Builders of packing lines need a robot arm that stacks cartons on pallets. They order it from a catalogue and set it between a conveyor and pallets that may stand on any side of it, even behind. We want a six-axis palletizing arm on its own pedestal, supplied with a vacuum gripper. Some buyers will fit heavier tools of their own, so the arm must carry more than the gripper does.

It works two shifts a day in a dusty indoor hall. If power or air fails, no axis may drop and no carton may fall. Our existing six-axis controller stands in its own cabinet, and its cables end at the robot's base.

This is a middle-priced product: cost matters, but a stopped line costs the buyer more. We are machine builders with a machining shop. We can't pay for large dedicated hard tooling, and a few fitters with a crane assemble each robot.

| Need | Target or limit |
|---|---|
| Yearly volume | 1,500 |
| Payload, tool included | 165 kg |
| Payload's centre | up to 500 mm from the wrist centre and 250 mm off the tool face's axis |
| Reach, swing axis to wrist centre | at least 2,400 mm |
| Carton tops, 1,000 to 1,800 mm from the swing axis | 450 to 2,400 mm above the floor |
| Speed | three main axes 100°/s, tool turning 200°/s |
| Repeatability | within ±0.5 mm |
| Cartons for the gripper | 600 × 400 mm, up to 40 kg |
| Floor space | 1,000 × 1,100 mm |
| Mass with pedestal | at most 1,800 kg |
| Supply | three-phase 400 V, 2.5 kW on average; air at 6 bar |
| Protection | IP54 |
| Running time between overhauls | 7,000 h |
| Tool face | ISO 9409-1-125-6-M10 |

## Design

**1. What the pallet asks of the links**

The shoulder stands 312 mm out from the swing axis. The lower arm is 1,075 mm long. The wrist centre lies 1,280 mm along the forearm and 225 mm above the elbow, so 1,300 mm from it. With the lower arm 76° forward, reach is 312 + 1,075 × sin 76° + 1,300 = 2,655 mm.

The pedestal is 950 mm high, which puts the shoulder 1,620 mm above the floor. Without it, the cups would stay below 2,260 mm at 1,800 mm out, short of the top layer. With it, the forearm lies within 12° of level over that layer. The bottom layer sets the upper limit: there the cups get down to 396 mm, so the pedestal could grow by only 54 mm.

**2. Holding up the shoulder**

The payload alone gives 165 × 9.81 × 2.34 = 3,790 N m at the shoulder, and its 500 mm offset adds 810. With the arm's own weight I estimate 9,200 N m, to be confirmed by weighing.

- *Drive alone:* it needs a reducer of nearly twice the rating.
- *Counterweight:* taking off 5,900 N m at 0.6 m behind the axis needs about 1,000 kg. That breaks the mass limit.
- *Spring balancer, chosen:* two nested springs of about 95 N/mm together pull on a pin 190 mm behind the axis. At full lean they are 329 mm shorter than free, so they pull 31 kN on a lever of 188 mm, which is 5,900 N m.

The most that is left to the drive, anywhere in its travel, is an estimated 4,400 N m. The balancer's outer pivot sits on an overhanging table that I expect to give about 0.8 mm. Spherical bearings at both pivots and at the rod's eye follow that.

**3. Keeping weight off the wrist**

Three 11 kg motors at the wrist would add 33 × 9.81 × 1.28 = 414 N m to an elbow that has none to spare. They go behind the elbow and drive three concentric tubes through the forearm.

The reducers stay at the wrist, after the tubes. If J5's reducer sat at the elbow, 921 N m would twist its 35/23 mm tube by almost 6°. With the 59:1 reducer at the far end, the tube carries 15.6 N m and twists 1.7 mrad, and the joint sees 1/59 of that.

The price is a coupled wrist, which the controller must correct, and six mitre gears to shim.

**4. Drives, axis by axis**

| Axis | Needed, N m | Drive rated / peak, N m | Total ratio |
|---|---|---|---|
| J1 swing | 3,150 to bring the payload, 3.16 m out, to 110°/s in 1 s, plus the arm's share | 3,136 / 7,840 | 194 |
| J2 shoulder | 4,400 (estimate) | 4,900 / 12,250 | 193 |
| J3 elbow | 3,950 (estimate) | 3,724 / 9,310 | 185 |
| J4 roll, J5 bend | 810, plus the head's weight | 921 / 2,300 | 143, 142 |
| J6 twist | 405 | 461 / 1,150 | 99 |

Motors and cycloidal reducers are bought. Each reducer's own angular contact bearings carry its joint, at J5 together with a roller bearing in the head's left leg. The main motors give 30 N m: J3's load asks 3,950 / 185 = 21 N m. At 110°/s they turn at up to 3,564 of their 4,000 rpm. J2's brake holds 35 × 193 = 6,755 N m.

**5. Turning all the way round with cables inside**

Seven leads must pass the swing axis. J1's reducer is therefore hollow, with its motor to one side, and a fixed pipe of 88 mm bore runs through it. The leads twist between one clamp in the base and another in the turret.

A fixed stop would cost some of the full turn, because pin and stop have width. The base's pin instead pushes a swinging dog aside, which blocks just past half a turn either way.

Outside, the harness bends in loops at shoulder and elbow. J3 to J6 share one 26 mm power cable, so damage to it stops four axes.

**6. Structure and how it is made**

- *Large links:* sand castings. Patterns suit 1,500 a year, and cores give closed boxes. The base is cast iron. Turret, lower arm, elbow housing, wrist body and head are ductile iron.
- *Forearm:* aluminium A356, T6, 140/116 mm at its plain tube. The payload gives 165 × 9.81 × 1.43 = 2,310 N m there, or 16 MPa, and J3's whole peak at most 65 MPa; the alloy yields at some 165. In iron the tube would be some 14 kg heavier, all of it carried by J3.
- *Pedestal:* welded from cut plate. The top's seats are milled after welding, because welding distorts them.
- *Spur gears:* 16MnCr5, turned, hobbed and case-hardened.
- *Shafts and pins:* 42CrMo4, turned or cut from tube, with ground seats.
- *Side plate, brackets, harness cover, hatch:* laser-cut, some folded.
- *End stops of J1 to J3:* steel pins that bend in a runaway and are renewed. J4 to J6 rely on the controller's limits.

**7. Gripping cartons**

Twelve 80 mm cups at 0.6 bar below the room pull 12 × 5,027 mm² × 0.06 = 3,600 N. A 40 kg carton at full reach and full swing needs 40 × (9.8 + 9.8 / 0.5) = 1,180 N, with friction of 0.5. The supply valves stay open without power. Without air, non-return valves keep the vacuum only briefly, because cardboard leaks. A power cut can stop the compressor as well as the controller. So each robot comes with a 100 l air receiver behind a non-return valve, a pressure switch ahead of that valve, and a 15 kW battery backup for the cabinet's 400 V supply. They stand beside the cabinet, outside the model.

When the air falls below 5 bar or the mains fails, the controller finishes the move at half speed and sets the carton down. At most that is 1,950 mm up at 500 mm/s, 3.9 s, a whole turn at 50°/s, 7.2 s, then 1,950 mm down, 3.9 s, and about 1 s for starts and stops: 16 s.

- *Air:* from 5 to 4 bar the receiver gives 100 l of free air. The two ejectors are bought to use at most 120 l/min each, so it lasts 25 s. Even half the vacuum would pull 1,800 N.
- *Power:* at 50°/s, J1 to J3 take at most (3,136 + 4,400 + 3,950) × 0.87 = 10 kW. The rest is for losses, the wrist and the cabinet.

The controller picks up no carton while the air is below 5 bar or the backup reports a fault. After a stop by button or gate the motors are off, so it can't set a carton down. If the air then fails, the carton falls once the receiver runs low, so nobody may go under it. The gripper isn't meant for the arm's full 165 kg.

**8. Order of assembly**

1. Weld, mill and anchor the pedestal.
2. Join turret, J1 reducer, base and cable pipe, and lower them onto it.
3. Fit the connector plate, J1 motor and stop dog.
4. Fit J2 reducer, lower arm and J2 motor.
5. Bolt on the balancer's support, close the balancer in a press against 14 kN and pin it in place.
6. Fit the elbow with J3.
7. Stand the forearm on end, fit the wrist body with J4's reducer, and couple the three tubes one at a time. Shim the gear stack and bolt it to the elbow.
8. Fit J5, the head with J6, the side plate, the spur gears and the wrist motors.
9. Fit gripper and harness, grease, and set the zero positions with a two-pin gauge.

**9. Service**

- With the lower arm upright, an M12 screw in the balancer's end takes the spring load off the pins.
- A hatch in the pedestal reaches the anchors, the cable clamp and J1's grease outlet.
- Gauge holes at every joint restore zero after a motor change.

**10. Check against the brief**

- Payload at 500 mm: **missed as a continuous rating at J3**. With the forearm level and the wrist straight out, it holds about 6 % over the reducer's rating, though far under its peak. That pose costs reducer life. Before release, J3 must get a reducer of J2's size, for which 3,950 N m is 81 % of the rated 4,900, and the elbow housing and the lower arm's end must grow to take its 325 mm flange in place of 295. Its extra 13 kg or so bring J2 from 4,400 to some 4,530 N m of its 4,900, and the larger castings add to that, so J2's load must be confirmed by weighing. The wider recess for that flange would also break some 4 mm into the wrist gears' room, whose floor must be drawn anew. J2 and J6 hold their loads within their ratings, J2 by estimate. J4 and J5 have 111 N m left for the head, which must be weighed. J1 exceeds its rating while it speeds up; its peak and mean torque must be worked out with the arm's share, and its starts slowed if they are too high. The tilting moments on the reducers' bearings are still to be checked with their maker.
- Payload 250 mm off the tool axis: met, 405 of 461 N m.
- Reach: met, 2,655 mm.
- Pallets on any side: met, J1 turns 180° either way.
- Carton tops: met, 396 mm at the worst low point; 2,400 mm reached at both distances.
- Speed: met by ratio, 110°/s and 220°/s.
- Repeatability: to be tested.
- Cartons: met, the cups span 512 × 248 mm and hold three times the need. Holding through a failure of power or air: to be tested, with 25 s of air for the 16 s that setting down takes at most. It depends on the receiver and, in a power cut, on the battery backup too. Holding through a failure of air after a stop by button or gate: missed once the receiver runs low. Before release the gripper must get an electric vacuum pump, fed by the battery backup even with the motors off and sized for the cartons' leakage.
- No axis drops: met for the table's loads, partly estimates. Without power the brakes hold 6,755 N m at J2, 6,475 at J3, 1,718 at J4, 1,704 at J5 and 1,185 at J6.
- Floor space: met, 850 × 990 mm with the hatch.
- Mass: met by estimate, 1,550 kg.
- Supply: met for 400 V and air at 6 bar, for which motors and ejectors are bought. Average power: to be tested.
- Existing controller: its cables end at the base's connector plate. Its data must still show 18 A (55 A peak) for each of J1 to J3, 7 A (22 A peak) for each of J4 to J6, and software for the coupled wrist and the setting down.
- IP54: to be tested.
- 7,000 h: to be tested, after the reducers' life is worked out from mean torque and speed. I estimate 8,000 h for the wrist's cross-shaft bearings. The lip seal on J5's tube, at up to 4.8 m/s, needs watching.
- Tool face: met, six M10 threads on a 125 mm circle round an 80 mm recess.
- Volume: the processes suit it, but 1,500 a year isn't shown until machining and assembly hours are worked out.
- Price: not costed.

The model doesn't yet show the changes needed before release: it still has J3's smaller reducer, with the elbow housing and lower arm's end made for its 295 mm flange, and no vacuum pump.

design.py (build123d, millimetres) builds the pieces and their assembly, and ends with product, the parts list, where each made piece names the folder of its shop programs. Its other words: bodies: what moves as one, the first standing still; joins: how the copies of a body hold; joints: a tree, each at 0 in the pose drawn; flexible: thin and springy; loops: pins that close a linkage; couples: gears, screws, belts and cables; springs: their two ends; cables: drawn only; order: each copy with the way it comes from, and how far; show: about six seconds of the product at work; stands: false if it is held, hung or bolted down; mounted: what a wall, door or bench holds; yearly: how many are made in a year; spec: the ratings, loads, sizes and flows of such a product; drives: what moves each axis; tools: tool points with their payload; tolerances: datums, sizes and fits that matter, by piece. Part 1 of 5:

FILE: design.py
"""Six-axis palletizing arm for 165 kg, on its pedestal, with a vacuum gripper. It reaches along +y; +x is its right side."""

from functools import cache
from math import acos, atan, cos, pi, radians, sin, sqrt, tan
from typing import NamedTuple

from build123d import *


X, Y, Z, O = Vector(1, 0, 0), Vector(0, 1, 0), Vector(0, 0, 1), Vector(0, 0, 0)

# ---------------------------------------------------------------- standards
# Metric screws: pitch, clearance hole, ISO 4762 head and key
METRIC = {4: (0.7, 4.5, 7, 3), 5: (0.8, 5.5, 8.5, 4), 6: (1, 6.6, 10, 5), 8: (1.25, 9, 13, 6), 10: (1.5, 11, 16, 8),
          12: (1.75, 13.5, 18, 10), 16: (2, 17.5, 24, 14), 20: (2.5, 24, 30, 17), 24: (3, 26, 36, 19)}
# Rolling bearings, sealed ball bearings unless named: bore, outside, width, grams
BEARINGS = {"6003": (17, 35, 10, 39), "6004": (20, 42, 12, 69), "6007": (35, 62, 14, 155), "6009": (45, 75, 16, 245), "6011": (55, 90, 18, 385),
            "6803": (17, 26, 5, 8), "6909": (45, 68, 12, 130), "7906": (30, 47, 9, 50), "NCF2912": (60, 85, 16, 280)}
BEARING_TYPES = {"7906": "sealed angular contact ball bearing 7906, 25 degrees, matched back to back with light preload, C 7.85 kN",
                 "NCF2912": "full complement cylindrical roller bearing NCF 2912, C0 78 kN"}
# Circlips by seat: groove diameter, thickness, free edge (DIN 471 unless named; SB is a light snap ring for bores)
CIRCLIPS = {17: (16.2, 1, 21), 20: (19, 1.2, 23.4), 45: (42.5, 1.75, 52), 47: (49.5, 1.75, 41), 55: (58, 2, 49), 85: (87, 2.5, 80.2), 90: (92, 2.5, 85.2)}
CIRCLIP_TYPES = {47: "DIN 472", 55: "DIN 472", 85: "SB", 90: "SB"}
# Shim packs by bore: outside, nominal thickness. Each is made up from leaves to the size measured at assembly, in steps of 0.05.
SHIM = 1
SHIMS = {12: (18, SHIM), 16: (22, SHIM), 17: (20, SHIM), 20: (28, 0.4), 30: (42, 2 * SHIM), 37: (47, SHIM), 45: (55, SHIM), 69: (75, SHIM)}
SLIP = 0.04  # comes off every spigot and sliding shaft
GRIP = 0.03  # interference of a pressed hub
NIP = 0.02  # interference of a bearing's one tight ring, half of it under small and thin inner rings; the other ring slides into its seat
LEAD = 0.5  # lead-in chamfer
EDGE = 0.4  # chamfer on cut edges that a hand meets
RAMP = 20  # degrees of a lead-in that a seal passes
RING_RAMP = (2.5, RAMP)  # length and angle, in a bore that takes an O-ring: its mouth is 0.8 wider than the ring
STRETCH = 0.015  # of an O-ring on its spigot, so that it stays in its groove
CORD, GLAND_DEPTH, GLAND_WIDTH = 2, 1.55, 2.7  # O-rings and their grooves
FACE_CORD, FACE_DEPTH, FACE_WIDTH = 3, 2.3, 4  # the same in the faces of castings
POINT = 140  # drill point
BACKLASH = 0.08  # off each gear's tooth


def frame(at, z, x=None):
    """A place with its z along an axis."""
    return Location(Plane(at, x_dir=x or (Y if abs(z.X) > 0.9 else X), z_dir=z))


def spot(place, *point):
    return (place * Pos(*point)).position


def way(place, direction):
    return spot(place, direction) - place.position


def polar(radius, angle):
    return radius * cos(radians(angle)), radius * sin(radians(angle))


def circle_of(place, pcd, angles, z=0):
    return [spot(place, *polar(pcd / 2, a), z) for a in angles]


def evenly(count, first=0):
    return [first + 360 * k / count for k in range(count)]


class Holes(NamedTuple):
    """Drilled from the points against out. tap: length of thread; jig: drilled in a jig; sunk: its mouth lies open, and is countersunk there."""
    at: list
    out: Vector
    d: float
    depth: float
    tap: float = 0
    ream: bool = False
    flat: bool = False
    jig: bool = False
    sunk: bool = False


class Seat(NamedTuple):
    """A round cut with its floor at a point. island: what stays in its middle; fit: finished to H7 or h7, with a lead-in; ramp: length and angle of a seal's lead-in."""
    at: Vector
    out: Vector
    d: float
    height: float
    island: float = 0
    fit: bool = False
    ramp: tuple = ()


class Facing(NamedTuple):
    """A milled face between two corners, with the cutter's radius."""
    low: tuple
    high: tuple
    out: Vector
    radius: float
    height: float = 8


class Groove(NamedTuple):
    """For a circlip in a bore; at: its inner flank."""
    at: Vector
    out: Vector
    bore: float


class Gland(NamedTuple):
    """For an O-ring in a face."""
    at: Vector
    out: Vector
    bore: float


class Rim(NamedTuple):
    """The chamfered outer edge of a round face, or the mouth of a round recess."""
    at: Vector
    out: Vector
    d: float
    mouth: bool = False


class Bolts(NamedTuple):
    """Cap screws of class 12.9. at: where they cross the joint face; out: toward the heads; grip: what they clamp."""
    size: int
    length: int
    grip: float
    at: list
    out: Vector

    def heads(self):
        return [p + self.out * self.grip for p in self.at]

    def clear(self, from_face=False, past=1, **how):
        at, out = (self.at, -self.out) if from_face else (self.heads(), self.out)
        return Holes(at, out, METRIC[self.size][1], self.grip + past, **how)

    def tapped(self, through=0, **how):
        pitch = METRIC[self.size][0]
        thread = max(through, self.length - self.grip) + 2 * pitch
        return Holes(self.at, self.out, self.size, thread + 2 * pitch, thread, **how)

    def seen_from(self, place):
        back = place.inverse()
        return self._replace(at=[spot(back, p) for p in self.at], out=way(back, self.out))


class Turned(NamedTuple):
    """Steps (diameter, up to z) from z = 0, outside and inside; clips, glands: (seat, z) of grooves for circlips and O-rings.
    ramps: the length of a long lead-in, by (side, z) of its edge."""
    outside: list
    inside: list = []
    clips: list = []
    glands: list = []
    ramps: dict = {}


class Spur(NamedTuple):
    blank: Turned
    module: float
    teeth: int
    face: tuple
    key: tuple = ()

    def seat(self):
        """The bore's longest step."""
        steps = self.blank.inside
        return max((end - start, d) for (d, end), (_, start) in zip(steps, [(0, 0), *steps]))[1]


class Reducer(NamedTuple):
    """Diameters; then depths behind the output face: case, flange front and back, end."""
    carrier: float
    core: float
    body: float
    flange: float
    spigot: float
    nose: float
    front: float
    back: float
    length: float
    input: float


class Motor(NamedTuple):
    """z = 0 is the mounting face; the shaft points to -z."""
    square: float
    plate: float
    pilot: float
    pcd: float
    screw: int
    body: float
    length: float
    cap: float
    rotor: float
    journal: float
    shoulder: float
    end: float
    reach: float
    key: tuple
    plug: tuple


class Coil(NamedTuple):
    """A compression spring. foot, head: its seats, with the lower arm upright."""
    outside: float
    wire: float
    coils: float
    foot: float
    head: float


class Tube(NamedTuple):
    """A drive shaft; its ends and its keys are places along the forearm."""
    outside: float
    bore: float
    start: float
    end: float
    key: tuple
    keys: tuple


# ---------------------------------------------------------------- axes
PEDESTAL_HEIGHT = 950
SHOULDER_OUT, SHOULDER_UP = 312, 670
LOWER_ARM, ELBOW_OFFSET, FOREARM, FLANGE_OUT = 1075, 225, 1280, 215
LEAN = 18
J2_FORWARD, J2_BACK = 76, 60
J3_DOWN, J3_UP = 80, 195
J5_SWING = 125

SHOULDER = Vector(0, SHOULDER_OUT, SHOULDER_UP)
BASE = Pos(0, 0, PEDESTAL_HEIGHT)
ARM = BASE * Pos(SHOULDER) * Rot(LEAN, 0, 0)
ELBOW = ARM * Pos(0, 0, LOWER_ARM) * Rot(-LEAN, 0, 0)
FORE = ELBOW * Pos(0, 0, ELBOW_OFFSET)
WRIST = FORE * Pos(0, FOREARM, 0)
TOOL = WRIST * Pos(0, 0, -FLANGE_OUT)

# ---------------------------------------------------------------- keys: width, height, depth in the shaft, length (DIN 6885, low form from the 20 shaft up)
KEY_12, KEY_16, KEY_20, KEY_35, KEY_55 = (4, 4, 2.5, 10), (5, 5, 3, 14), (6, 4, 2.5, 22), (10, 6, 3.7, 18), (14, 6, 4, 28)

# ---------------------------------------------------------------- motors and reducers
MAIN_PLUG, POWER_PLUG, ENCODER_PLUG = (40, 48, 48, 1.5), (23, 30, 30, 1), (12, 17, 22, 1)  # thread, barrel, reach of the boot, pitch
MAIN_MOTOR = Motor(174, 18, 114.3, 200, 12, 156, 186, 116, 96, 35, 15, 24, 78, (8, 7, 4, 56), MAIN_PLUG)
WRIST_MOTOR = Motor(130, 12, 110, 145, 8, 118, 142, 84, 72, 30, 27, 22, 98, (6, 6, 3.5, 63), POWER_PLUG)
CAP_HEIGHT, BRAKE_WIDTH, MOTOR_BEARING, END_WALL, PILOT_HEIGHT = 30, 20, 10, 12, 5
CAP_EAR, CAP_CROWN, MOTOR_SEAM = (14, 5), (9, 4), 1.5  # width and height of a cap's screw lugs and of the step round its crown; the grooves at the end bells
# A draw bolt pulls the input gears of J2 and J3 against the motor's shoulder with 24 kN, which grips 54 N m; the key alone bears 37 MPa at J2's peak.
DRAW_BOLT = Bolts(8, 65, 49, [Z * -MAIN_MOTOR.reach], -Z)

J1 = Reducer(340, 300, 380, 440, 380, 10, 60, 90, 125, 170)
J2 = Reducer(250, 208, 276, 325, 270, 10, 69, 99, 135, 46)
J3 = Reducer(220, 184, 246, 295, 240, 10, 66, 96, 131, 46)
J4 = Reducer(160, 140, 182, 221, 182, 3, 36, 58, 74, 48)
J5 = Reducer(144, 126, 168, 208, 170, 3, 32, 54, 66, 22)
J6 = Reducer(124, 114, 140, 170, 140, 4, 21, 37, 48, 20)
J6_FIRST_STAGE = (112, 14)  # stands out behind the case: diameter, height
# The carriers of J5 and J6 are open in the middle, so that an anvil backs the input while its mitre gear is pressed on. A plug then closes them: thread, length, pitch
CARRIER_PLUG = (16, 10, 1.5)
J1_AT = frame(Z * 110, -Z)  # output faces, each in the frame of its joint
J2_AT = frame(X * -129, -X)
J3_AT = frame(X * -171, -X)
J4_AT = frame(Y * -180, Y)
J5_AT = frame(X * 110, X)
J6_AT = frame(Z * -197, -Z)
RATIO = {"J1": 36, "J2": 193, "J3": 185, "J4": 45, "J5": 59, "J6": 81}


def case_bolts(unit, place, size, length, pcd, angles):
    return Bolts(size, length, unit.back - unit.front, circle_of(place, pcd, angles, -unit.back), way(place, Z))


J2_ON_TURRET, J3_ON_ARM, J4_ON_FOREARM = Pos(SHOULDER) * J2_AT, Pos(0, 0, LOWER_ARM) * J3_AT, Pos(0, FOREARM, 0) * J4_AT
J1_CASE = case_bolts(J1, J1_AT, 12, 50, 415, evenly(16, 11.25))
J2_CASE = case_bolts(J2, J2_ON_TURRET, 12, 50, 300, evenly(24))
J3_CASE = case_bolts(J3, J3_AT, 12, 50, 270, evenly(20))
J4_CASE = case_bolts(J4, J4_ON_FOREARM, 8, 40, 202, evenly(16, 11.25))
J5_CIRCLE = 190
J5_CASE = case_bolts(J5, J5_AT, 8, 40, J5_CIRCLE, evenly(12, 15))
J6_CASE = case_bolts(J6, J6_AT, 8, 30, 155, evenly(12, 15))
J1_OUTPUT = Bolts(16, 55, 30, circle_of(J1_AT, 260, evenly(12, 15)), -Z)
J2_OUTPUT = Bolts(16, 70, 45, circle_of(J2_AT, 190, evenly(18)), -X)
J3_OUTPUT = Bolts(16, 70, 45, circle_of(J3_ON_ARM, 184, [a + b for a in evenly(3, 30) for b in (-36, -18, 0, 18, 36)]), -X)
J4_OUTPUT = Bolts(10, 90, J4.length, circle_of(J4_AT, 110, evenly(12, 15)), -Y)
# Tightened to 55 kN, these grip 5700 N m: 2.5 times J5's peak, and more than the reducer's emergency stop torque.
J5_OUTPUT = Bolts(12, 30, 14.5, [p for pcd, fan in ((108, (-22, 0, 22)), (68, (-17, 17))) for a in evenly(3, 30) for p in circle_of(J5_AT, pcd, [a + b for b in fan])], X)
J6_OUTPUT = Bolts(8, 20, 9, circle_of(J6_AT, 100, evenly(12, 15)), -Z)

# ---------------------------------------------------------------- pedestal
PEDESTAL_WIDTH, PEDESTAL_LENGTH, PEDESTAL_MIDDLE = 840, 990, -25
TOP_PLATE, TOP_SKIM, FOOT_PLATE, WALL_PLATE = 28, 2, 20, 6  # the top's thickness under the base's feet, and what is milled off there after welding
WALL_HEIGHT = PEDESTAL_HEIGHT - TOP_PLATE - FOOT_PLATE
MANHOLE, FOOT_RIM, ANCHOR_HOLE, TOP_CORNER = 460, 110, 22, 2
LOCATORS = [Vector(354, -300, 0), Vector(-312, 357, 0)]  # a round and a diamond pin (DIN 6321) place the base
LOCATOR_HEAD, LOCATOR_SHANK = (16, 22), (12, 14)
HATCH, HATCH_LAP, HATCH_THICK = (480, 600), 30, 4  # in the right wall, to the anchors, the harness clamp and the cable pipe
HATCH_BOLTS = Bolts(6, 10, HATCH_THICK, [Vector(s * (HATCH[0] + HATCH_LAP) / 2, y, 0) for s in (-1, 1) for y in (-280, 0, 280)], -Z)

# ---------------------------------------------------------------- base; corners are (u, v, radius), turned profiles (r, along, radius)
STOCK = 3  # on machined faces of castings
PLINTH = [(-390, -512, 60), (390, -512, 60), (390, 440, 60), (-390, 440, 60)]
PLINTH_HEIGHT = 45
TAIL_BACK, TAIL_FOOT, TAIL_HEIGHT, TAIL_SLOPE = -472, 40, 108, 12
TAIL = [(-325, TAIL_BACK - STOCK, 55), (325, TAIL_BACK - STOCK, 55), (325, -60, 55), (-325, -60, 55)]
TAIL_TRAY = [(-255, -410, 25), (255, -410, 25), (255, -150, 25), (-255, -150, 25)]
BASE_RING = [(0, 40), (356, 40), (338, 180, 12), (306, 181), (304, 193, 3), (0, 193)]
WELL_FLOOR, J1_PILOT = 115, 7
BASE_WELL = [(0, 113), (166, 113), (167, 120), (186, 120), (192, WELL_FLOOR), (231, WELL_FLOOR, 6), (236, 200), (0, 200)]
BASE_ROOM = [(0, -4), (344, -4), (326, 167, 10), (249, 169, 10), (244, 77, 14), (46, 77), (46, 113), (43, 150), (0, 150)]
PLINTH_ROOM = [(-245, -485, 20), (245, -485, 20), (245, -380, 20), (290, -380, 20), (290, -200, 20), (362, -200, 20), (362, 250, 20), (245, 300, 20), (215, 412, 20),
               (-215, 412, 20), (-245, 300, 20), (-362, 250, 20), (-362, -200, 20), (-290, -200, 20), (-290, -380, 20), (-245, -380, 20)]
TAIL_ROOM = [(-305, -467, 55), (305, -467, 55), (305, -190, 55), (190, -190, 55), (150, -225, 20), (-150, -225, 20), (-190, -190, 55), (-305, -190, 55)]  # clear of the well
BASE_RIB, BASE_RIBS = (236, 346, 14, 90), 12  # tie the well to the outer wall: from r, to r, thickness, lower edge
FEET = (240, -215, 280)  # the underside is relieved between them: half width, from y, to y
FOOT_BOLTS = Bolts(20, 70, 42, [Vector(s * x, y, 0) for s in (-1, 1) for x, y in ((354, -340), (354, -260), (345, 325), (280, 390))], Z)
# The connector plate lies on a gasket on a milled face. Hoods with glands close the sockets' backs, so that the drained room in the base holds only sheathed cable
PANEL_GASKET, PANEL_SQUEEZE = 2, 0.3
PANEL_SEAT = Pos(0, TAIL_BACK, TAIL_FOOT) * Rot(90 - TAIL_SLOPE, 0, 0) * Pos(0, 57, 0)
PANEL = PANEL_SEAT * Pos(0, 0, PANEL_GASKET - PANEL_SQUEEZE)
PANEL_SIZE, PANEL_WINDOW, PANEL_CORNER = (536, 84, 5), (504, 54), 6
PANEL_BOLTS = Bolts(5, 16, PANEL_SIZE[2] + PANEL_GASKET - PANEL_SQUEEZE, [spot(PANEL_SEAT, x, y, 0) for x in range(-260, 261, 104) for y in (-34.5, 34.5)], way(PANEL, Z))
ARM_POWER_IN, MAIN_POWER_IN, SIGNAL_IN, AIR_IN, BATTERY_AT = -176, -44, 48, 95, 186  # along the plate
EARTH_AT = Vector(356, -420, PLINTH_HEIGHT)
INLET_THREAD, AIR_THREAD, BATTERY_BOX, CELL = 40, 14, (124, 60, 32), (26, 50)
# Heavy-duty rectangular connectors, sizes 24 B and 16 B: their screws' spacing along; that across; the cut-out's width, and what it is shorter than the spacing
POWER_SOCKETS, SOCKET_ACROSS, SOCKET_CUT = {ARM_POWER_IN: 130, MAIN_POWER_IN: 103}, 32, (35, 18)
SOCKET_BOLTS = {x: Bolts(4, 16, 4 + PANEL_SIZE[2], [spot(PANEL, x + s * along / 2, t * SOCKET_ACROSS / 2, 0) for s in (-1, 1) for t in (-1, 1)], way(PANEL, Z))
                for x, along in POWER_SOCKETS.items()}
BATTERY_BOLTS = Bolts(4, 8, 4, [spot(PANEL, BATTERY_AT + x, 0, PANEL_SIZE[2]) for x in (-69, 69)], way(PANEL, Z))
# The pipe's top is tapered for the seal's lip, and its lower mouth flared for the cables
PIPE_LENGTH = 276
PIPE = Turned([(132, 8), (100 - SLIP, PIPE_LENGTH)], [(88, PIPE_LENGTH)], glands=[(100, 28)], ramps={(1, PIPE_LENGTH): 8, (-1, 0): 8})
PIPE_AT = Pos(0, 0, 72)
PIPE_BOLTS = Bolts(6, 20, 8, circle_of(PIPE_AT, 117, evenly(4, 45), 8), -Z)
PIPE_SEAL, PIPE_SEAL_Z = (100, 120, 12), 326
# The trunk, the power cable of J3 to J6, has 4 x 6, 12 x 1.5 and 8 x 0.5 mm2: with twelve cores loaded, at 40 C, these carry 19 and 8 A.
# The main motors' leads have 4 x 4 mm2 (28 A), the wrist motors' 4 x 1.5 (15 A), each with two brake cores.
TRUNK, MAIN_LEAD, WRIST_LEAD, ENCODER_LEAD, TOOL_LEAD, BATTERY_LEAD, VACUUM_HOSE, PORT = 26, 14, 9, 6, 5, 4, 6, 8
# A clamp under the well keeps J1's twist off the sockets; lanes: place and diameter
RELIEF, RELIEF_AT = (144, 20, 56), frame(Vector(0, -205, 77), -Z)
RELIEF_LANES = {"power": (-44, TRUNK), "J2 power": (-20, MAIN_LEAD), "J1 power": (-3, MAIN_LEAD), "signal": (14, 12), "J1 encoder": (27, ENCODER_LEAD), "J2 encoder": (37, ENCODER_LEAD), "air": (48, 8)}
# Where each lead leaves the hood of its socket
SOCKET_HOOD, GLAND_LENGTH = 36, 16
HOOD_PORTS = {"power": (ARM_POWER_IN, 36, 0), "J2 power": (MAIN_POWER_IN, -2, 0), "J1 power": (MAIN_POWER_IN, 28, 0),
              "signal": (SIGNAL_IN, -7, -2), "J1 encoder": (SIGNAL_IN, 6, 5), "J2 encoder": (SIGNAL_IN, 8, -5)}
RELIEF_BOLTS = Bolts(6, 65, RELIEF[2], [spot(RELIEF_AT, x, 0, 0) for x in (-64, 64)], -Z)
# A second clamp sits in the turret, over the pipe: it closes the mouth and holds every lead clear of the rim, so that they twist only between the two
TRANSIT, TRANSIT_AT = (112, 24), PIPE_AT * Pos(0, 0, PIPE_LENGTH + 3)
TRANSIT_LANES = {"power": (-18, -15), "signal": (-24, 6), "air": (-12, 33), "J1 power": (11, -21), "J2 power": (11, 21), "J1 encoder": (26, -7), "J2 encoder": (26, 7)}

# ---------------------------------------------------------------- turret
DRUM_RIM = 259
DRUM = [(0, 197), (DRUM_RIM, 197), (DRUM_RIM, 232, 8), (226, 244, 14), (226, 345, 12), (150, 355), (0, 355)]
DRUM_ROOM = [(0, 150), (250, 170), (DRUM_RIM + 2, 197), (187, 197), (187, 240), (204, 250, 6), (204, 310, 10), (150, 326), (52, 326), (52, 450, 30), (20, 478), (0, 478)]
TABLE = [(0, -157), (338, -150, 12), (338, -70, 12), (292, -64, 12), (292, 150, 20), (335, 200, 20), (335, 290, 30), (90, 420, 30), (0, 426),
         (-60, 420, 30), (-200, 262, 60), (-475, 256, 14), (-475, -148, 14)]
TABLE_SECTION = [(0, 325), (340, 331), (340, 358), (0, 364), (-480, 355.5), (-480, 333.5)]
TABLE_RIBS = ((-137, 197), ((0, 15, 254), (-230, 11, 260), (-440, 7.5, 318)))  # carry the balancer's support: y; x, half thickness and lower edge
WALL = [(-70, 340), (400, 340), (400, 700), (190, 775), (70, 712, 90), (-305, 736, 62)]
WALL_THICK = 45
CHEEK = [(185, 340), (416, 340), (440, 560), (185, 560)]
SHOULDER_RING = [(0, -33), (184, -33, 4), (186, 0), (183, 78, 10), (0, 78)]
MOTOR_WELL = [(0, 36), (148, 36, 8), (156, 80), (0, 80)]
GUSSETS = (225, 325)
PIVOT = Vector(-225, -200, SHOULDER_UP)  # the balancer's middle
TRUNNION, PIVOT_BOSS, PIVOT_GAP = 176, 86, 2.5
PIN_CORE = [(0, -75), (13, -75), (14.5, 0), (13, 80), (0, 80)]
SUPPORT_SEAT, SUPPORT_SIDE = 353, -396
EAR_RADIUS, WALL_BOSS_RADIUS, SUPPORT_BOSS_RADIUS = 40, 46, 42
J1_MOTOR_AT = Pos(160, 0, 356)
J2_MOTOR_AT = frame(SHOULDER + X * 33, X, -Y)
# The end stops are tough pins in deep seats. Each stays straight under its drive's peak torque; in a runaway it bends at some 150 kN, takes up the energy, and is renewed.
STOP_PIN, ELBOW_STOP_PIN, STOP_GRIP = (40, 158), (30, 93), 0.05  # diameter, length; interference
STOP_PIN_SEAT, STOP_PIN_ROOM, STOP_PIN_AT = 80, 82, Vector(-286, 0, 70)  # J1's
J2_STOP, J2_STOP_SEAT, OVERRUN = (212, -52), 72, 2  # radius and angle; degrees from the range's end to the stop
J2_STOP_AT = frame(SHOULDER + Vector(-55, *polar(*J2_STOP)), -X)
BUFFER, ELBOW_BUFFER = (54, 45), (42, 40)
# J1's pin swings a dog aside until one wing lies flat under the table, just past half a turn
DOG_AT = frame(Vector(273, 0, 285), X)
DOG_HALF = [(34, -79.5, 2), (17.5, -60, 4), (20, -40, 8), (36, -33, 8), (86, -24, 3), (90, -17, 3), (71, -1, 5), (18, 40, 10)]
DOG = DOG_HALF + [(-u, v, r) for u, v, r in DOG_HALF[::-1]]
DOG_THICK, DOG_PIVOT, DOG_PLAY, DOG_SEAT = 25, 50, 0.5, 38
DOG_SLEEVE = Turned([(DOG_PIVOT - SLIP, DOG_SEAT + DOG_THICK + DOG_PLAY), (64, DOG_SEAT + DOG_THICK + 5)])
DOG_SLEEVE_AT = DOG_AT * Pos(0, 0, -DOG_SEAT)
DOG_BOLT = Bolts(10, 80, DOG_SLEEVE.outside[-1][1], [DOG_SLEEVE_AT.position], X)  # only keeps the sleeve in its seat
BRACKET_SEAT = Facing((190, -140, 357), (270, -96, 357), Z, 10)  # for a transport bracket
CENTRE_GEAR = Spur(Turned([(170, 14), (275, 38)], [(120, 38)]), 2.5, 108, (14, 38))
CENTRE_GEAR_AT = Pos(0, 0, 265)
CENTRE_GEAR_BOLTS = Bolts(8, 50, 38, circle_of(CENTRE_GEAR_AT, 146, evenly(6)), Z)
SWING_PINION = Spur(Turned([(55, 28), (40, 64)], [(MAIN_MOTOR.end, 64)]), 2.5, 20, (0, 28), MAIN_MOTOR.key)


def motor_bolts(motor, place, length, corners=evenly(4, 45)):
    return Bolts(motor.screw, length, motor.plate, circle_of(place, motor.pcd, corners), way(place, Z))


J1_MOTOR_BOLTS, J2_MOTOR_BOLTS = motor_bolts(MAIN_MOTOR, J1_MOTOR_AT, 35), motor_bolts(MAIN_MOTOR, J2_MOTOR_AT, 30)

# ---------------------------------------------------------------- balancer; its z runs from the pivot toward the rod's eye
SUPPORT = [(-146, 351), (250, 351), (250, 392, 10), (-276, 766, 46)]
SUPPORT_FOOT = [(-148, 350), (255, 350), (255, 389, 8), (-148, 389, 8)]
SUPPORT_SLOT = [(-95, 425, 16), (150, 410, 10), (-115, 530, 20)]
SUPPORT_TOE = [(196, 354, 8), (258, 354, 8), (258, 436, 10), (196, 436, 10)]
TOE_OUT = 34
SUPPORT_PARTING = -456
SUPPORT_BOLTS = Bolts(16, 50, 31, [Vector(-416, y, SUPPORT_SEAT) for y in (-115, -60, 170, 225)], Z)
SUPPORT_DOWELS = [Vector(-416, y, SUPPORT_SEAT) for y in (-10, 120)]
CRANK = 190
CRANK_PIN = spot(ARM, PIVOT.X, -CRANK, 0)
SPAN = (CRANK_PIN - spot(BASE, PIVOT)).length
SHORTEST = SHOULDER_OUT - PIVOT.Y - CRANK  # with the lower arm upright
STROKE = 180
BALANCER = frame(spot(BASE, PIVOT), (CRANK_PIN - spot(BASE, PIVOT)).normalized(), X)
ROD_AT = BALANCER * Pos(0, 0, SPAN - SHORTEST)
CASE_MOUTH, CASE_PILOT = 150, 264
CASE_FORM = [(0, -420), (104, -420, 3), (146, -378, 3), (153, 0), (152, 48), (150, 50), (148, CASE_MOUTH + STOCK), (0, CASE_MOUTH + STOCK)]
CASE_ROOM = [(0, -406), (99, -406, 8), (134, -371, 8), (138, 0), (137, 95), (129, 112), (129, CASE_MOUTH + STOCK), (122, 260), (0, 260)]
TRUNNION_ROOM = [(0, 152), (20, 152, 3), (20.5, 158), (24.5, 158, 2), (24.5, 219), (0, 220)]  # cored for the bearing
COVER = Turned([(84, 84), (148, 92), (198, 100), (CASE_PILOT - 0.2, 106), (294, 130), (100, 146)], [(44, 146)])
COVER_AT = Pos(0, 0, CASE_MOUTH - 106)
COVER_BOLTS = Bolts(6, 35, 24, circle_of(Pos(0, 0, CASE_MOUTH), 278, evenly(16, 11.25)), Z)
PISTON = Turned([(256, 18), (198, 26), (148, 36)], [(24.5, 36)])
PISTON_Z = -368
ROD = Turned([(24, 64), (40 - SLIP, 633), (24, 671)])
ROD_RELIEF = (20, 7)  # thread run-outs: diameter, width
ROD_Z = PISTON_Z - 28
# Each spring sits on a step of the piston and of the cover, and is centred by the next
OUTER_SPRING = Coil(254, 27, 8, PISTON_Z + PISTON.outside[0][1], COVER_AT.position.Z + COVER.outside[2][1])
INNER_SPRING = Coil(192, 21, 10, PISTON_Z + PISTON.outside[1][1], COVER_AT.position.Z + COVER.outside[1][1])
PRELOAD = 150  # what both are shorter than free with the lower arm upright
EYE_RADIUS, EYE_WIDTH, EYE_SHANK = 36, 50, 85
# Both pivots and the eye run on sealed spherical plain bearings, which follow the table's give under 31 kN
PIN, ROD_BUSH = 35, (40, 44, 30)
SWIVEL, SWIVEL_BALL = (55, 20), (47, 25)  # outer and inner ring: diameter, width
SWIVEL_SEAT = SWIVEL[1] + 1  # leaves each inner ring 1 from its boss
LUGS = ((PIVOT.X + 29, -165), (PIVOT.X - 29, -300))  # inner and outer face of each
PIVOT_PIN = Turned([(72, 8), (PIN - SLIP, 121)])
EYE_PIN = Turned([(72, 8), (PIN - SLIP, 142)])
PIVOT_PIN_AT = [frame(PIVOT + X * s * (TRUNNION + PIVOT_GAP + PIVOT_BOSS + 8), X * -s) for s in (1, -1)]
EYE_PIN_AT = frame(Vector(LUGS[1][1] - 8, -CRANK, 0), X)


def pin_bolts(place):
    return Bolts(6, 20, 8, circle_of(place, 55, evenly(4, 45), 8), way(place, -Z))


# ---------------------------------------------------------------- lower arm; rows: z, outer x, inner x, rear y, front y, bevel of the rear face
ARM_ROWS = [(10, -310, -106, -92, 128, 30), (150, -330, -96, -62, 160, 44), (300, -330, -100, -52, 162, 36), (580, -330, -148, -44, 160, 30),
            (780, -316, -146, -52, 153, 26), (900, -263, -146, -76, 149, 16), (1050, -261, -146, -130, 136, 8)]
ARM_PARTING, ARM_WALL, ARM_FACE = -165, 13, -330
ARM_ROOM = [(60, -317, -102, -81, 139, 35), *ARM_ROWS[1:6], (1000, -262, -146, -115, 140, 11)]
SHOULDER_HUB = [(0, -75), (160, -75), (163, ARM_PARTING), (147, -174, 6), (143, -322, 8), (0, -322)]
ELBOW_HUB = [(0, -124), (145, -124, 3), (147, ARM_PARTING), (144, -266, 8), (0, -266)]
SHOULDER_SKIRT = [(0, -154), (58, -154, 8), (68, -126), (121, -126), (122, -119), (144, -119), (146, -70), (0, -70)]
ELBOW_HOLLOW = [(0, -226), (50, -226, 10), (66, -168), (106, -168), (107, ARM_PARTING), (102, -130), (0, -130)]
ELBOW_SKIRT = [(0, -161), (129, -161), (131, -120), (0, -120)]
SHOULDER_WELL = [(0, -301), (18, -301), (24, -177, 8), (119, -177, 3), (124, -335), (0, -335)]
ELBOW_WELL = [(0, -246), (66, -246, 10), (76, -219), (113, -219, 3), (119, -270), (0, -270)]
LUG = [(-100, 82), (-CRANK - 42, 36, 38), (-CRANK - 42, -36, 38), (-100, -82)]
FORK_FLOOR = 148  # between the lugs, from the axis
STOP_LUG = [(120, 0), (236, 0, 5), (236, 32, 8), (110, 80)]  # along the radius through the buffer, and back from the face that meets it
STOP_LUGS = ((J2_STOP[1] - J2_BACK - OVERRUN, -1), (J2_STOP[1] + J2_FORWARD + OVERRUN, 1))  # angle, side
CORE_WINDOWS = [(Vector(-310, 72, 310), -X, 37), (Vector(-310, 72, 460), -X, 30), (Vector(ARM_PARTING, 50, 660), X, 30)]  # place, way out, radius
GROMMET, GROMMET_AT = (70, 14), frame(CORE_WINDOWS[2][0] + X * 8, X)
ARM_BOSSES = [Vector(-322, y, 765) for y in (0, 124)]  # for a tool's hoses
CAP_BACK, CAP_SEAT, CAP_SPOT = 7, 44, (22, 2)  # the web reaches behind the seat on the arm's post, and is thick enough to feed the rim; the screw's spot face
CAP = [(0, -CAP_BACK), (120, -CAP_BACK), (119, 20, 2), (109, 20, 2), (107, 7, 3), (80, 7, 3), (78, 20, 2), (68, 20, 2), (66, 7, 3), (26, 7, 3), (24, 20, 2), (0, 20)]
CAP_AT = frame(X * -298, -X)
CAP_BOLT = Bolts(10, 40, 20 - CAP_SPOT[1], [CAP_AT.position], -X)
HARNESS_Y = 72
HOOD_AT = frame(Vector(ARM_FACE, HARNESS_Y, 385), -X)
HOOD_LENGTH, HOOD_WIDTH, HOOD_CROWN, HOOD_HEIGHT, HOOD_SHEET = 250, 146, 104, 34, 2
HOOD_BOLTS = Bolts(6, 12, HOOD_SHEET, [spot(HOOD_AT, x, y, 0) for x in (-63, 63) for y in (-105, 105)], -X)
CLAMP = (84, 20, 32)
LANES = {"power": (-15, TRUNK), "signal": (6, 12), "air": (20, 8)}  # place in a clamp, and diameter
ARM_CLAMPS = [frame(Vector(ARM_FACE, HARNESS_Y, z), -X) for z in (185, 555)]
TURRET_CLAMP = Pos(-300, 236, 354) * Rot(0, 0, 15)  # at the table's front edge, so that the shoulder loop flexes clear of the table and of the balancer's support
# The harness flexes with J3 between two clamps on folded brackets, which keep its loop outboard of all that turns with the elbow
BRACKET_SHEET = 6
ARM_BRACKET = (96, 120, 300)  # width, foot and leg, over the outside of the bend
ARM_BRACKET_AT = frame(Vector(-136, GROMMET_AT.position.Y, GROMMET_AT.position.Z - CLAMP[2] / 2), X, -Y)
ARM_BRACKET_BOLTS = Bolts(8, 20, BRACKET_SHEET, [spot(ARM_BRACKET_AT, x, y, 0) for x in (-30, 30) for y in (72, 106)], X)
ARM_BRACKET_PAD = (-50, 58, 50, 122)
LOOP_CLAMP = ARM_BRACKET_AT * frame(Z * (ARM_BRACKET[2] - CLAMP[1] / 2), -Y, -X)
LOOP_BOW = 300  # of the loop's crown, outboard of the middle between its clamps, so that the trunk bends gently where they stand furthest apart


def clamp_bolts(*places):
    return Bolts(6, 40, CLAMP[2], [spot(p, x, 0, 0) for p in places for x in (-34, 34)], way(places[0], Z))


# ---------------------------------------------------------------- elbow housing
ELBOW_PARTING = -95
GEAR_BACK, GEAR_FRONT, GEAR_LEFT, GEAR_RIGHT, GEAR_FLOOR, GEAR_TOP = 30, 165, -138, 138, 92, 372
ELBOW_DISC = [(0, -120), (177, -120, 5), (179, ELBOW_PARTING), (178, -86, 5), (162, -82, 5), (158, -22, 16), (0, -22)]
ELBOW_BORE = [(0, -41), (116, -41), (117, -78), (148, -78), (149, -121), (146, -160), (0, -160)]
GEAR_ROOM = [(-120, 186, 20), (-40, 146, 20), (10, 114, 20), (120, 114, 25), (120, 352, 70), (-120, 352, 20)]
GEAR_ROOM_SPAN = (50, 138)
SCREW_ROOM = (206, 143)  # for the heads of the pinions' screws: diameter, up to y
FEED_LEDGE = (-80, 92, 135)  # along the foot of the front wall, to feed the stop pin's boss; the corner above it is cored out: from x, from y, up to z
SHAFT_LINE = Z * ELBOW_OFFSET
J3_MOTOR_AT = frame(X * -12, X, Y)
J3_MOTOR_BOLTS = motor_bolts(MAIN_MOTOR, J3_MOTOR_AT, 30)
J3_STOP_AT, J3_STOP_SEAT = frame(Vector(-140, *polar(211, 46)), -X), 48
STOP_EAR = [(113, 118, 30), (206, 118, 30), (206, 186, 30), (113, 186, 30)]
ELBOW_GUSSET = (140, ((-90, 13, -40), (-22, 12, -20), (125, 9, 88)))  # under the gear case: y; x, half thickness and lower edge
REAR_LUG = [(-96, 120, 6), (-50, 120, 6), (-50, 188, 6), (-96, 172, 6)]
# Teeth of pinion and wheel. The wheels grow toward the front, so that each pinion passes those behind its own
WRIST_MODULE, TEETH = 2, {"J4": (22, 70), "J5": (27, 65), "J6": (32, 60)}
PINION_HOLE = 72
MOTOR_ANGLES = {"J4": 136, "J5": 44, "J6": -47}  # round the forearm's axis, from +x toward +z


def across(radius, angle):
    x, z = polar(radius, angle)
    return Vector(x, 0, z)


WRIST_MOTOR_AT = {j: frame(SHAFT_LINE + Y * GEAR_BACK + across(WRIST_MODULE * sum(TEETH[j]) / 2, a), -Y, -Z if j == "J4" else X) for j, a in MOTOR_ANGLES.items()}
WRIST_MOTOR_BOLTS = Bolts(8, 20, WRIST_MOTOR.plate, [p for at in WRIST_MOTOR_AT.values() for p in circle_of(at, WRIST_MOTOR.pcd, evenly(4, 45))
                                                     if (p - SHAFT_LINE - Y * GEAR_BACK).length > 40], -Y)  # three each
SIDE_PAD = [(58, 342, 9), (160, 322, 9), (72, 250, 9)]
JUNCTION = (110, 110, 56)
JUNCTION_AT = frame(Vector(GEAR_RIGHT + 4 + BRACKET_SHEET, 98, 190), X)
ELBOW_BRACKET, ELBOW_BRACKET_AT = (116, 158, 112), JUNCTION_AT * Pos(0, -83, -BRACKET_SHEET)  # lies under the box
LEAD_WINDOW = (76, 36, 40)  # in its leg, for J3's leads: sides, and middle along the leg
ELBOW_CLAMP, ELBOW_CLAMP_AT = (112, 20, 56), ELBOW_BRACKET_AT * frame(Vector(0, BRACKET_SHEET, ELBOW_BRACKET[2] - 12), Y)
ELBOW_LANES = {lane: (x, d) for x, (lane, (_, d)) in zip((-25, 6, 28), LANES.items())}
ELBOW_CLAMP_BOLTS = Bolts(6, 65, ELBOW_CLAMP[2], [spot(ELBOW_CLAMP_AT, x, 0, 0) for x in (-47, 47)], Z)
JUNCTION_BOLTS = Bolts(6, 20, 4 + BRACKET_SHEET, [spot(JUNCTION_AT, 0, y, -BRACKET_SHEET) for y in (-63, 63)], X)
# The box's cable glands: place, way out, cable
JUNCTION_PORTS = {**{lane: ((x, -37, 56), Z, d) for lane, (x, d) in ELBOW_LANES.items()},
                  "tool air": ((55, -36, 20), X, LANES["air"][1]), "tool signal": ((55, -10, 20), X, TOOL_LEAD),
                  "J3 power": ((18, -55, 32), -Y, MAIN_LEAD), "J3 encoder": ((-20, -55, 38), -Y, ENCODER_LEAD),
                  "J4 power": ((-55, -39, 18), -X, WRIST_LEAD), "J4 encoder": ((-55, 16, 42), -X, ENCODER_LEAD),
                  "J5 power": ((-55, 39, 16), -X, WRIST_LEAD), "J5 encoder": ((-55, 41, 42), -X, ENCODER_LEAD),
                  "J6 power": ((-55, -9, 16), -X, WRIST_LEAD), "J6 encoder": ((-55, -9, 42), -X, ENCODER_LEAD)}

# ---------------------------------------------------------------- forearm and its shafts, along y from the elbow
FOREARM_END, ROOT_FLANGE, ROOT_SPIGOT, ROOT_FACE = J4_ON_FOREARM.position.Y - J4.back, 246, 160, 157
COLLAR = 111  # radius at the J4 reducer
FOREARM_FORM = [(0, ROOT_FACE), (83, ROOT_FACE), (84, 159), (125, 162), (125, 192, 2), (101, 193), (96, 198), (95, 208, 20), (70, 290, 420), (70, 964, 70), (101, 997), (COLLAR, 1000, 3),
                (COLLAR, FOREARM_END + STOCK), (0, FOREARM_END + STOCK)]
BULKHEAD = 1008  # its front face closes the J4 reducer's grease room
FOREARM_ROOM = [(0, 90), (70, 100), (84, ROOT_FACE), (40, ROOT_FACE), (40, 190), (82, 193, 10), (58, 285, 300), (58, 968, 40), (80, 992, 4), (39, 994), (39, BULKHEAD), (86, BULKHEAD, 4),
                (88, FOREARM_END + STOCK), (112, FOREARM_END + STOCK), (100, 1102), (0, 1114)]
ROOT_THICK, ROOT_WASHER = 25, (10.5, 20, 2)
FOREARM_BOLTS = Bolts(10, 40, ROOT_THICK + ROOT_WASHER[2], circle_of(frame(Y * GEAR_FRONT, Y), 220, evenly(12, 15)), Y)  # tightened to 28 kN
PADS, PAD, PAD_TOP, PAD_THREADS = (490, 610, 730), (80, 40), 78, 56
HOSE_CLAMP, HOSE_LANES = (44, 16, 16), {"air": (-13, LANES["air"][1]), "signal": (13, TOOL_LEAD)}
HOSE_CLAMPS = [frame(Vector(0, y, -PAD_TOP), -Z, -X) for y in (400, 880)]
HOSE_CLAMP_BOLT = Bolts(6, 25, HOSE_CLAMP[2], [O], Z)
ROOT_BEARING, MIDDLE_BEARING, INNER_BEARINGS, END_PLAY = 164, 114, (38, 76), 0.2
STACK_FLOOR = INNER_BEARINGS[0] - END_PLAY - SHIMS[30][1]  # a shim behind the last bearing sets the end play of the whole stack
J6_SHAFT = Tube(20 + NIP / 2, 12, INNER_BEARINGS[0], 1204, KEY_20, (63,))
J5_SHAFT = Tube(35 + NIP / 2, 23, 90, 1149, KEY_35, (101,))
J4_SHAFT = Tube(55 + NIP, 41, 131, 1012, KEY_55, (148, 991))
SOCKET_LEAD, SOCKET_PLAY = 2, 1.5  # the sockets' lead-in, and the room beyond a tube's end
# The J5 shaft's front end is necked, so that its flats pass clear of the seal's lip; a ramp behind them then opens the lip.
SHAFT_NECK, SHAFT_NOSE = (32, 47), 4  # diameter and length; length of the taper at the tip
FLATS, FLATS_LENGTH = 27, 30  # a 6803 bearing passes between those of its socket
HEXAGON, HEXAGON_DEPTH = 12, 32
INPUT_SEAL, TUBE_SEAL = (70, 90, 10), (35, 47, 7)  # on the J4 reducer's input, and inside it
SEAL_TRACK = (J4_SHAFT.end - 15, J4_SHAFT.end + 25)  # where the J5 shaft is hardened for that lip


def over_teeth(joint, gear):
    return WRIST_MODULE * (TEETH[joint][gear] + 2)


J6_WHEEL = Spur(Turned([(27, 8), (over_teeth("J6", 1), 24), (27, 26)], [(20 - GRIP, 26)]), WRIST_MODULE, TEETH["J6"][1], (8, 24), KEY_20)
J5_WHEEL = Spur(Turned([(60, 9), (over_teeth("J5", 1), 25), (60, 34)], [(35 - GRIP, 20), (31, 22), (42, 34)]), WRIST_MODULE, TEETH["J5"][1], (9, 25), KEY_35)
J4_WHEEL = Spur(Turned([(over_teeth("J4", 1), 16), (80, 42), (66, 52)], [(62, 16), (50, 19), (55 - GRIP, 52)]), WRIST_MODULE, TEETH["J4"][1], (0, 16), KEY_55)
WHEEL_SPACER = Turned([(43, 4)], [(35.1, 4)])
END_PINION = Spur(Turned([(over_teeth("J4", 0), 18), (36, 72)], [(WRIST_MOTOR.end, 72)]), WRIST_MODULE, TEETH["J4"][0], (0, 18), WRIST_MOTOR.key)
MIDDLE_PINION = Spur(Turned([(36, 27), (over_teeth("J5", 0), 45), (36, 72)], [(WRIST_MOTOR.end, 72)]), WRIST_MODULE, TEETH["J5"][0], (27, 45), WRIST_MOTOR.key)
REAR_PINION = Spur(Turned([(over_teeth("J6", 0), 18), (36, 72)], [(WRIST_MOTOR.end, 72)]), WRIST_MODULE, TEETH["J6"][0], (0, 18), WRIST_MOTOR.key)

# ---------------------------------------------------------------- wrist, about its centre
BARREL_RIM = 105
BARREL = [(0, -80), (36, -77), (37, -48), (64, -46, 8), (64, 26), (88, 36), (BARREL_RIM, 38, 3), (BARREL_RIM, 62), (0, 62)]
NECK = [(0, -186), (73, -186), (73, -162, 4), (56, -153), (55, -142, 3), (43, -136, 8), (43, -30), (0, -30)]
BARREL_ROOM = [(0, -111), (19, -110), (19, -36), (54, -36, 6), (54, 46), (81, 47), (81, 97), (0, 101)]
NECK_ROOM = [(0, -225), (31, -223), (31, -70), (35, -68), (35, -20), (0, -20)]
# The head's left leg runs on a roller bearing, between a shoulder and a snap ring; the peaks of J4 and J6 put 15 kN on it, a fifth of its static rating.
# A lip seal beside it closes the spur gears' grease room.
BARREL_FACE, TRACK_END, HEAD_BEARING, TRUNNION_END = -44, -57, -58, -75
HEAD_SEAL, TRACK_RAMP = (68, 80, 8), (3, 30)
# Shims set the mounting distance of all six mitre gears, and take up the end play at their circlips.
J5_PINION_BEARING, J6_PINION_BEARING, MITRE_BACKS = 152, 26, (42, 27)  # from the apex; the backs of the large and the small gear
J5_PINION_CLIP, J6_PINION_CLIP = J5_PINION_BEARING + BEARINGS["6009"][2] + SHIM, 60 + BEARINGS["6803"][2] + SHIM
J6_PINION_SEAT = J6_PINION_BEARING + BEARINGS["6003"][2]
LARGE_MITRE, SMALL_MITRE = (2, 32, 11), (2, 20, 9)  # module, teeth, face
CROSS_DROP = 99
J5_HUB, J6_HUB = J5_AT.position.X - MITRE_BACKS[0], -J6_AT.position.Z - CROSS_DROP - MITRE_BACKS[1]  # behind their reducers' output faces
CROSS_SHAFT = Turned([(12, 12 + SHIM), (22, 18), (34, 23), (30 + NIP / 2, 46), (20 + NIP / 2, 81)], clips=[(20, 77.4)])
# Its spur gear is a press fit, drawn on by a screw in this thread, which spares the bearings; a puller takes it off by two holes.
CROSS_CUTS = [Holes([Z * CROSS_SHAFT.outside[-1][1]], Z, 10, 20, 15, jig=True)]
SPUR_CUTS = [Holes(circle_of(Pos(0, 0, 30), 50, (90, 270)), Z, 10, 14, jig=True)]
# Both its gears are overhung, so it runs on an angular contact pair, back to back. The spur gear's hub clamps the inner rings through the spacer.
CROSS_HUB = 35
CROSS_SPACER = Turned([(CROSS_HUB, 6)], [(30.1, 6)])
CROSS_START, CROSS_KEYS, CROSS_BEARINGS, CROSS_GEAR_Z = 15, (6, 62), (23, 32), 47
CROSS_CLIP = CROSS_BEARINGS[1] + BEARINGS["7906"][2] + SHIM

CROSS_AT = [frame(Vector(0, 0, z), -X) * Rot(0, 0, turn) for z, turn in ((0, 9), (-CROSS_DROP, 45))]
UPPER_GEAR = Spur(Turned([(CROSS_HUB, 18), (123, 30)], [(20 - NIP, 30)]), 1.5, 80, (18, 30), KEY_20)
LOWER_GEAR = Spur(Turned([(CROSS_HUB, 18), (81, 30)], [(20 - NIP, 30)]), 1.5, 52, (18, 30), KEY_20)
J5_SPACER, J6_SPACER = Turned([(52, 68)], [(45.2, 68)]), Turned([(21, 23.8)], [(17.1, 23.8)])
HEAD_LEFT, HEAD_PARTING, HEAD_BOTTOM, LEG_INSIDE, LEG_FLOOR = -97, -60, -160, -48, -67
LEG = [(-73, -163, 4), (73, -163, 4), (73, 73, 72), (-73, 73, 72)]
HEAD_BLOCK = [(-72, -165), (72, -165), (72, -115, 20), (33, -83, 10), (-33, -83, 10), (-72, -115, 20)]
HEAD_STEP = [(-71, -164), (71, -164), (71, -108, 18), (-71, -108, 18)]  # passes under the barrel's rim
HEAD_CROWN = [(-44, -100), (44, -100), (36, -87), (15, -69, 10), (-15, -69, 10), (-36, -87)]
HEAD_FOOT = [(-68, 69, -163.5), (HEAD_PARTING, 88.5, -164.8), (22, 87, -163.3), (58, 69, -162.6)]  # round the J6 reducer's screws: x, half width, underside
HEAD_ROOM = [(0, -90), (12, -91), (24, -108), (24, -131, 3), (59, -131, 2), (59, -151), (J6.spigot / 2 - STOCK, -151), (J6.spigot / 2 - STOCK, -200), (0, -200)]
GEAR_POCKETS = ((0, 63.5, -78.5), (-CROSS_DROP, 42.5, LEG_FLOOR))  # z, radius, floor
PLATE = [(-72, HEAD_BOTTOM, 8), (72, HEAD_BOTTOM, 8), (72, 72, 71), (-72, 72, 71)]
PLATE_PILOT = (25, 12)
# At 55 kN the screws grip 2400 N m; the two hardened dowels alone bear 6000.
PLATE_BOLTS = Bolts(12, 30, J5_OUTPUT.grip, [spot(J5_AT, s * y, z, 0) for s in (-1, 1) for y, z in ((12, -146), (35, -146), (35, -125), (55, -125))], X)
PLATE_DOWEL, PLATE_DOWELS = (12, 28), [spot(J5_AT, s * 55, -145, 0) for s in (-1, 1)]
PLATE_CLAMP = frame(Vector(0, -90, J5_OUTPUT.grip), Z, -Y)  # guides the gripper's hose and lead
LID_THICK, GASKET = 6, 0.5
LID_BOLTS = Bolts(4, 14, LID_THICK + GASKET, [Vector(HEAD_LEFT, s * y, z) for s in (-1, 1) for y, z in (polar(68, 60), (68, 0), (58, -68), (58, -146))], -X)
# Tool face to ISO 9409-1-125-6-M10, with its 80 H7 recess
TOOL_RECESS = 80
TOOL_FLANGE = Turned([(142, 7), (160, 21)], [(J6.carrier, 3), (30, 13), (TOOL_RECESS, 21)])
TOOL_FLANGE_AT = J6_AT * Pos(0, 0, -3)
TOOL_DOWEL = Vector(0, 62.5, 0)

# ---------------------------------------------------------------- gripper, from the tool face
GRIPPER_THICK = 15
GRIPPER = [(s * x, s * y, 12) for s in (1, -1) for x, y in ((-250, -115), (-95, -115), (-80, -82), (80, -82), (95, -115), (250, -115))]
GRIPPER_BOLTS = Bolts(10, 25, GRIPPER_THICK, circle_of(Pos(), 125, evenly(6)), -Z)
CUP, CUP_THREAD = 80, 10
CUPS = [(x, y) for y in (-84, 0, 84) for x in (128, 216)]  # on each half
EJECTOR, EJECTOR_X = (50, 84, 44), 172
VALVE, VALVE_PLACES = (10, 22, 28), [(-EJECTOR[0] / 2 - 4, y, 26) for y in (-24, 24)]  # the solenoids of its supply and blow-off valves
VACUUM_PORTS = [((x, y, EJECTOR[2]), Z, VACUUM_HOSE) for x, y in ((-12, -26), (12, -26), (14, -8), (-14, 8), (-12, 26), (12, 26))]
SUPPLY_PORTS = {lane: [((-x, s * EJECTOR[1] / 2, 14), Y * s, d) for s in (1, -1)] for lane, (x, d) in HOSE_LANES.items()}  # in, and on to the next
AIR_MOUTHS, PLUG_STEM = [frame(Vector(at) + out * PORT, out) for at, out, _ in SUPPLY_PORTS["air"]], 16
HALVES = [Rot(0, 0, 0), Rot(0, 0, 180)]
EJECTOR_BOLTS = Bolts(6, 12, 4, [spot(h, EJECTOR_X, y, 0) for h in HALVES for y in (-51, 51)], Z)
GRIPPER_CLAMP = frame(Vector(EJECTOR_X, 102, 0), Z, -X)  # keeps the hose's pull off the ejector
# Hose and lead are of polyurethane, and are set side by side in two recoiling lengths. Each pays out enough to wrap once round the wrist, for a whole turn of J4 or J6
RECOIL = (35, 4, 14)  # radius, whole turns, pitch
WRIST_RECOIL, TOOL_RECOIL = WRIST * frame(Vector(95, -320, -140), Y, Vector(-1, 0, -1)), TOOL * frame(Vector(135, 190, 43), X, Z)
CENTRING_RING = Turned([(TOOL_RECESS - SLIP, 13)], [(62, 13)])

# Each room has a way in and a plugged way out; on the wrist both are plugs, as the head and neck sweep over them.
J4_PORTS = [frame(Y * (BULKHEAD + 9) + s * COLLAR, s) for s in (-Z, Z)]
NIPPLE_SEAT = 20
NIPPLES = {"turret": [frame(Vector(-110, -95, 357), Z), frame(J2_MOTOR_AT.position + Z * 108, X)],
           "arm": [frame(Vector(-244, 0, LOWER_ARM), -X)],
           "elbow": [frame(Vector(GEAR_LEFT + 8, 100, 305), -X)],
           "forearm": J4_PORTS[:1]}
PLUGS = {"turret": [frame(Vector(-110, 95, 357), Z), frame(J2_MOTOR_AT.position - Z * 108, X)],
         "elbow": [frame(Vector(-24, -108, 0), X), frame(Vector(GEAR_LEFT + 3, 75, 215), -X)],
         "wrist": [frame(s * 61, s) for s in (Z, -Z)],
         "base": [frame(Vector(78, 0, 80), -Z)]}  # J1's way out lies under its reducer; the plug on the table is its vent
HEAD_PORTS = [frame(s * 71 - Z * 122, s) for s in (Y, -Y)]
SPUR_PORTS = [frame(Vector(HEAD_LEFT + 10, 0, z) + s * 72.5, s) for s, z in ((Y, -CROSS_DROP), (-Y, -40))]
# These hold their castings on the mill, and are plugged afterwards
ROOT_PORTS, BULKHEAD_PORTS = [[frame(p, out) for p in circle_of(frame(Y * y, Y), 107, evenly(4, 45))] for y, out in ((ROOT_FACE, -Y), (BULKHEAD, Y))]
HUB_PORTS = [frame(Vector(-177, y, 0), -X) for y in (-42, 42)]
GLANDS = {"J1": Gland(J1_AT.position, Z, 200), "J2": Gland(J2_AT.position, X, 150), "J3": Gland(J3_ON_ARM.position, X, 144),
          "Forearm": Gland(SHAFT_LINE + Y * GEAR_FRONT, Y, 172), "J4": Gland(J4_AT.position, -Y, 128)}

# ---------------------------------------------------------------- mastering
# A reamed hole on each side of a joint. A two-pin gauge enters both with the turret to the front, the lower arm upright, the forearm level and the flange down.
# For each joint: the holes' direction, then their places on the inner and the outer link
J3_MARK = Vector(0, *polar(1, 200))
ZERO_MARKS = {"J1": (Y, (0, 340.5, 163), (0, DRUM_RIM, 212)), "J2": (Y, SHOULDER + (-18, 185, 0), (-88, 160.5, 0)),
              "J3": (J3_MARK, J3_MARK * 145.5 + (-134, 0, LOWER_ARM), J3_MARK * 178 - X * 107), "J4": (X, (COLLAR, FOREARM_END - 12, 0), (73, -171, 0)),
              "J5": (Y, (48, BARREL_RIM, 0), (117, 72, 0)), "J6": (-Y, (0, -87.5, -152), (0, -80, -208))}
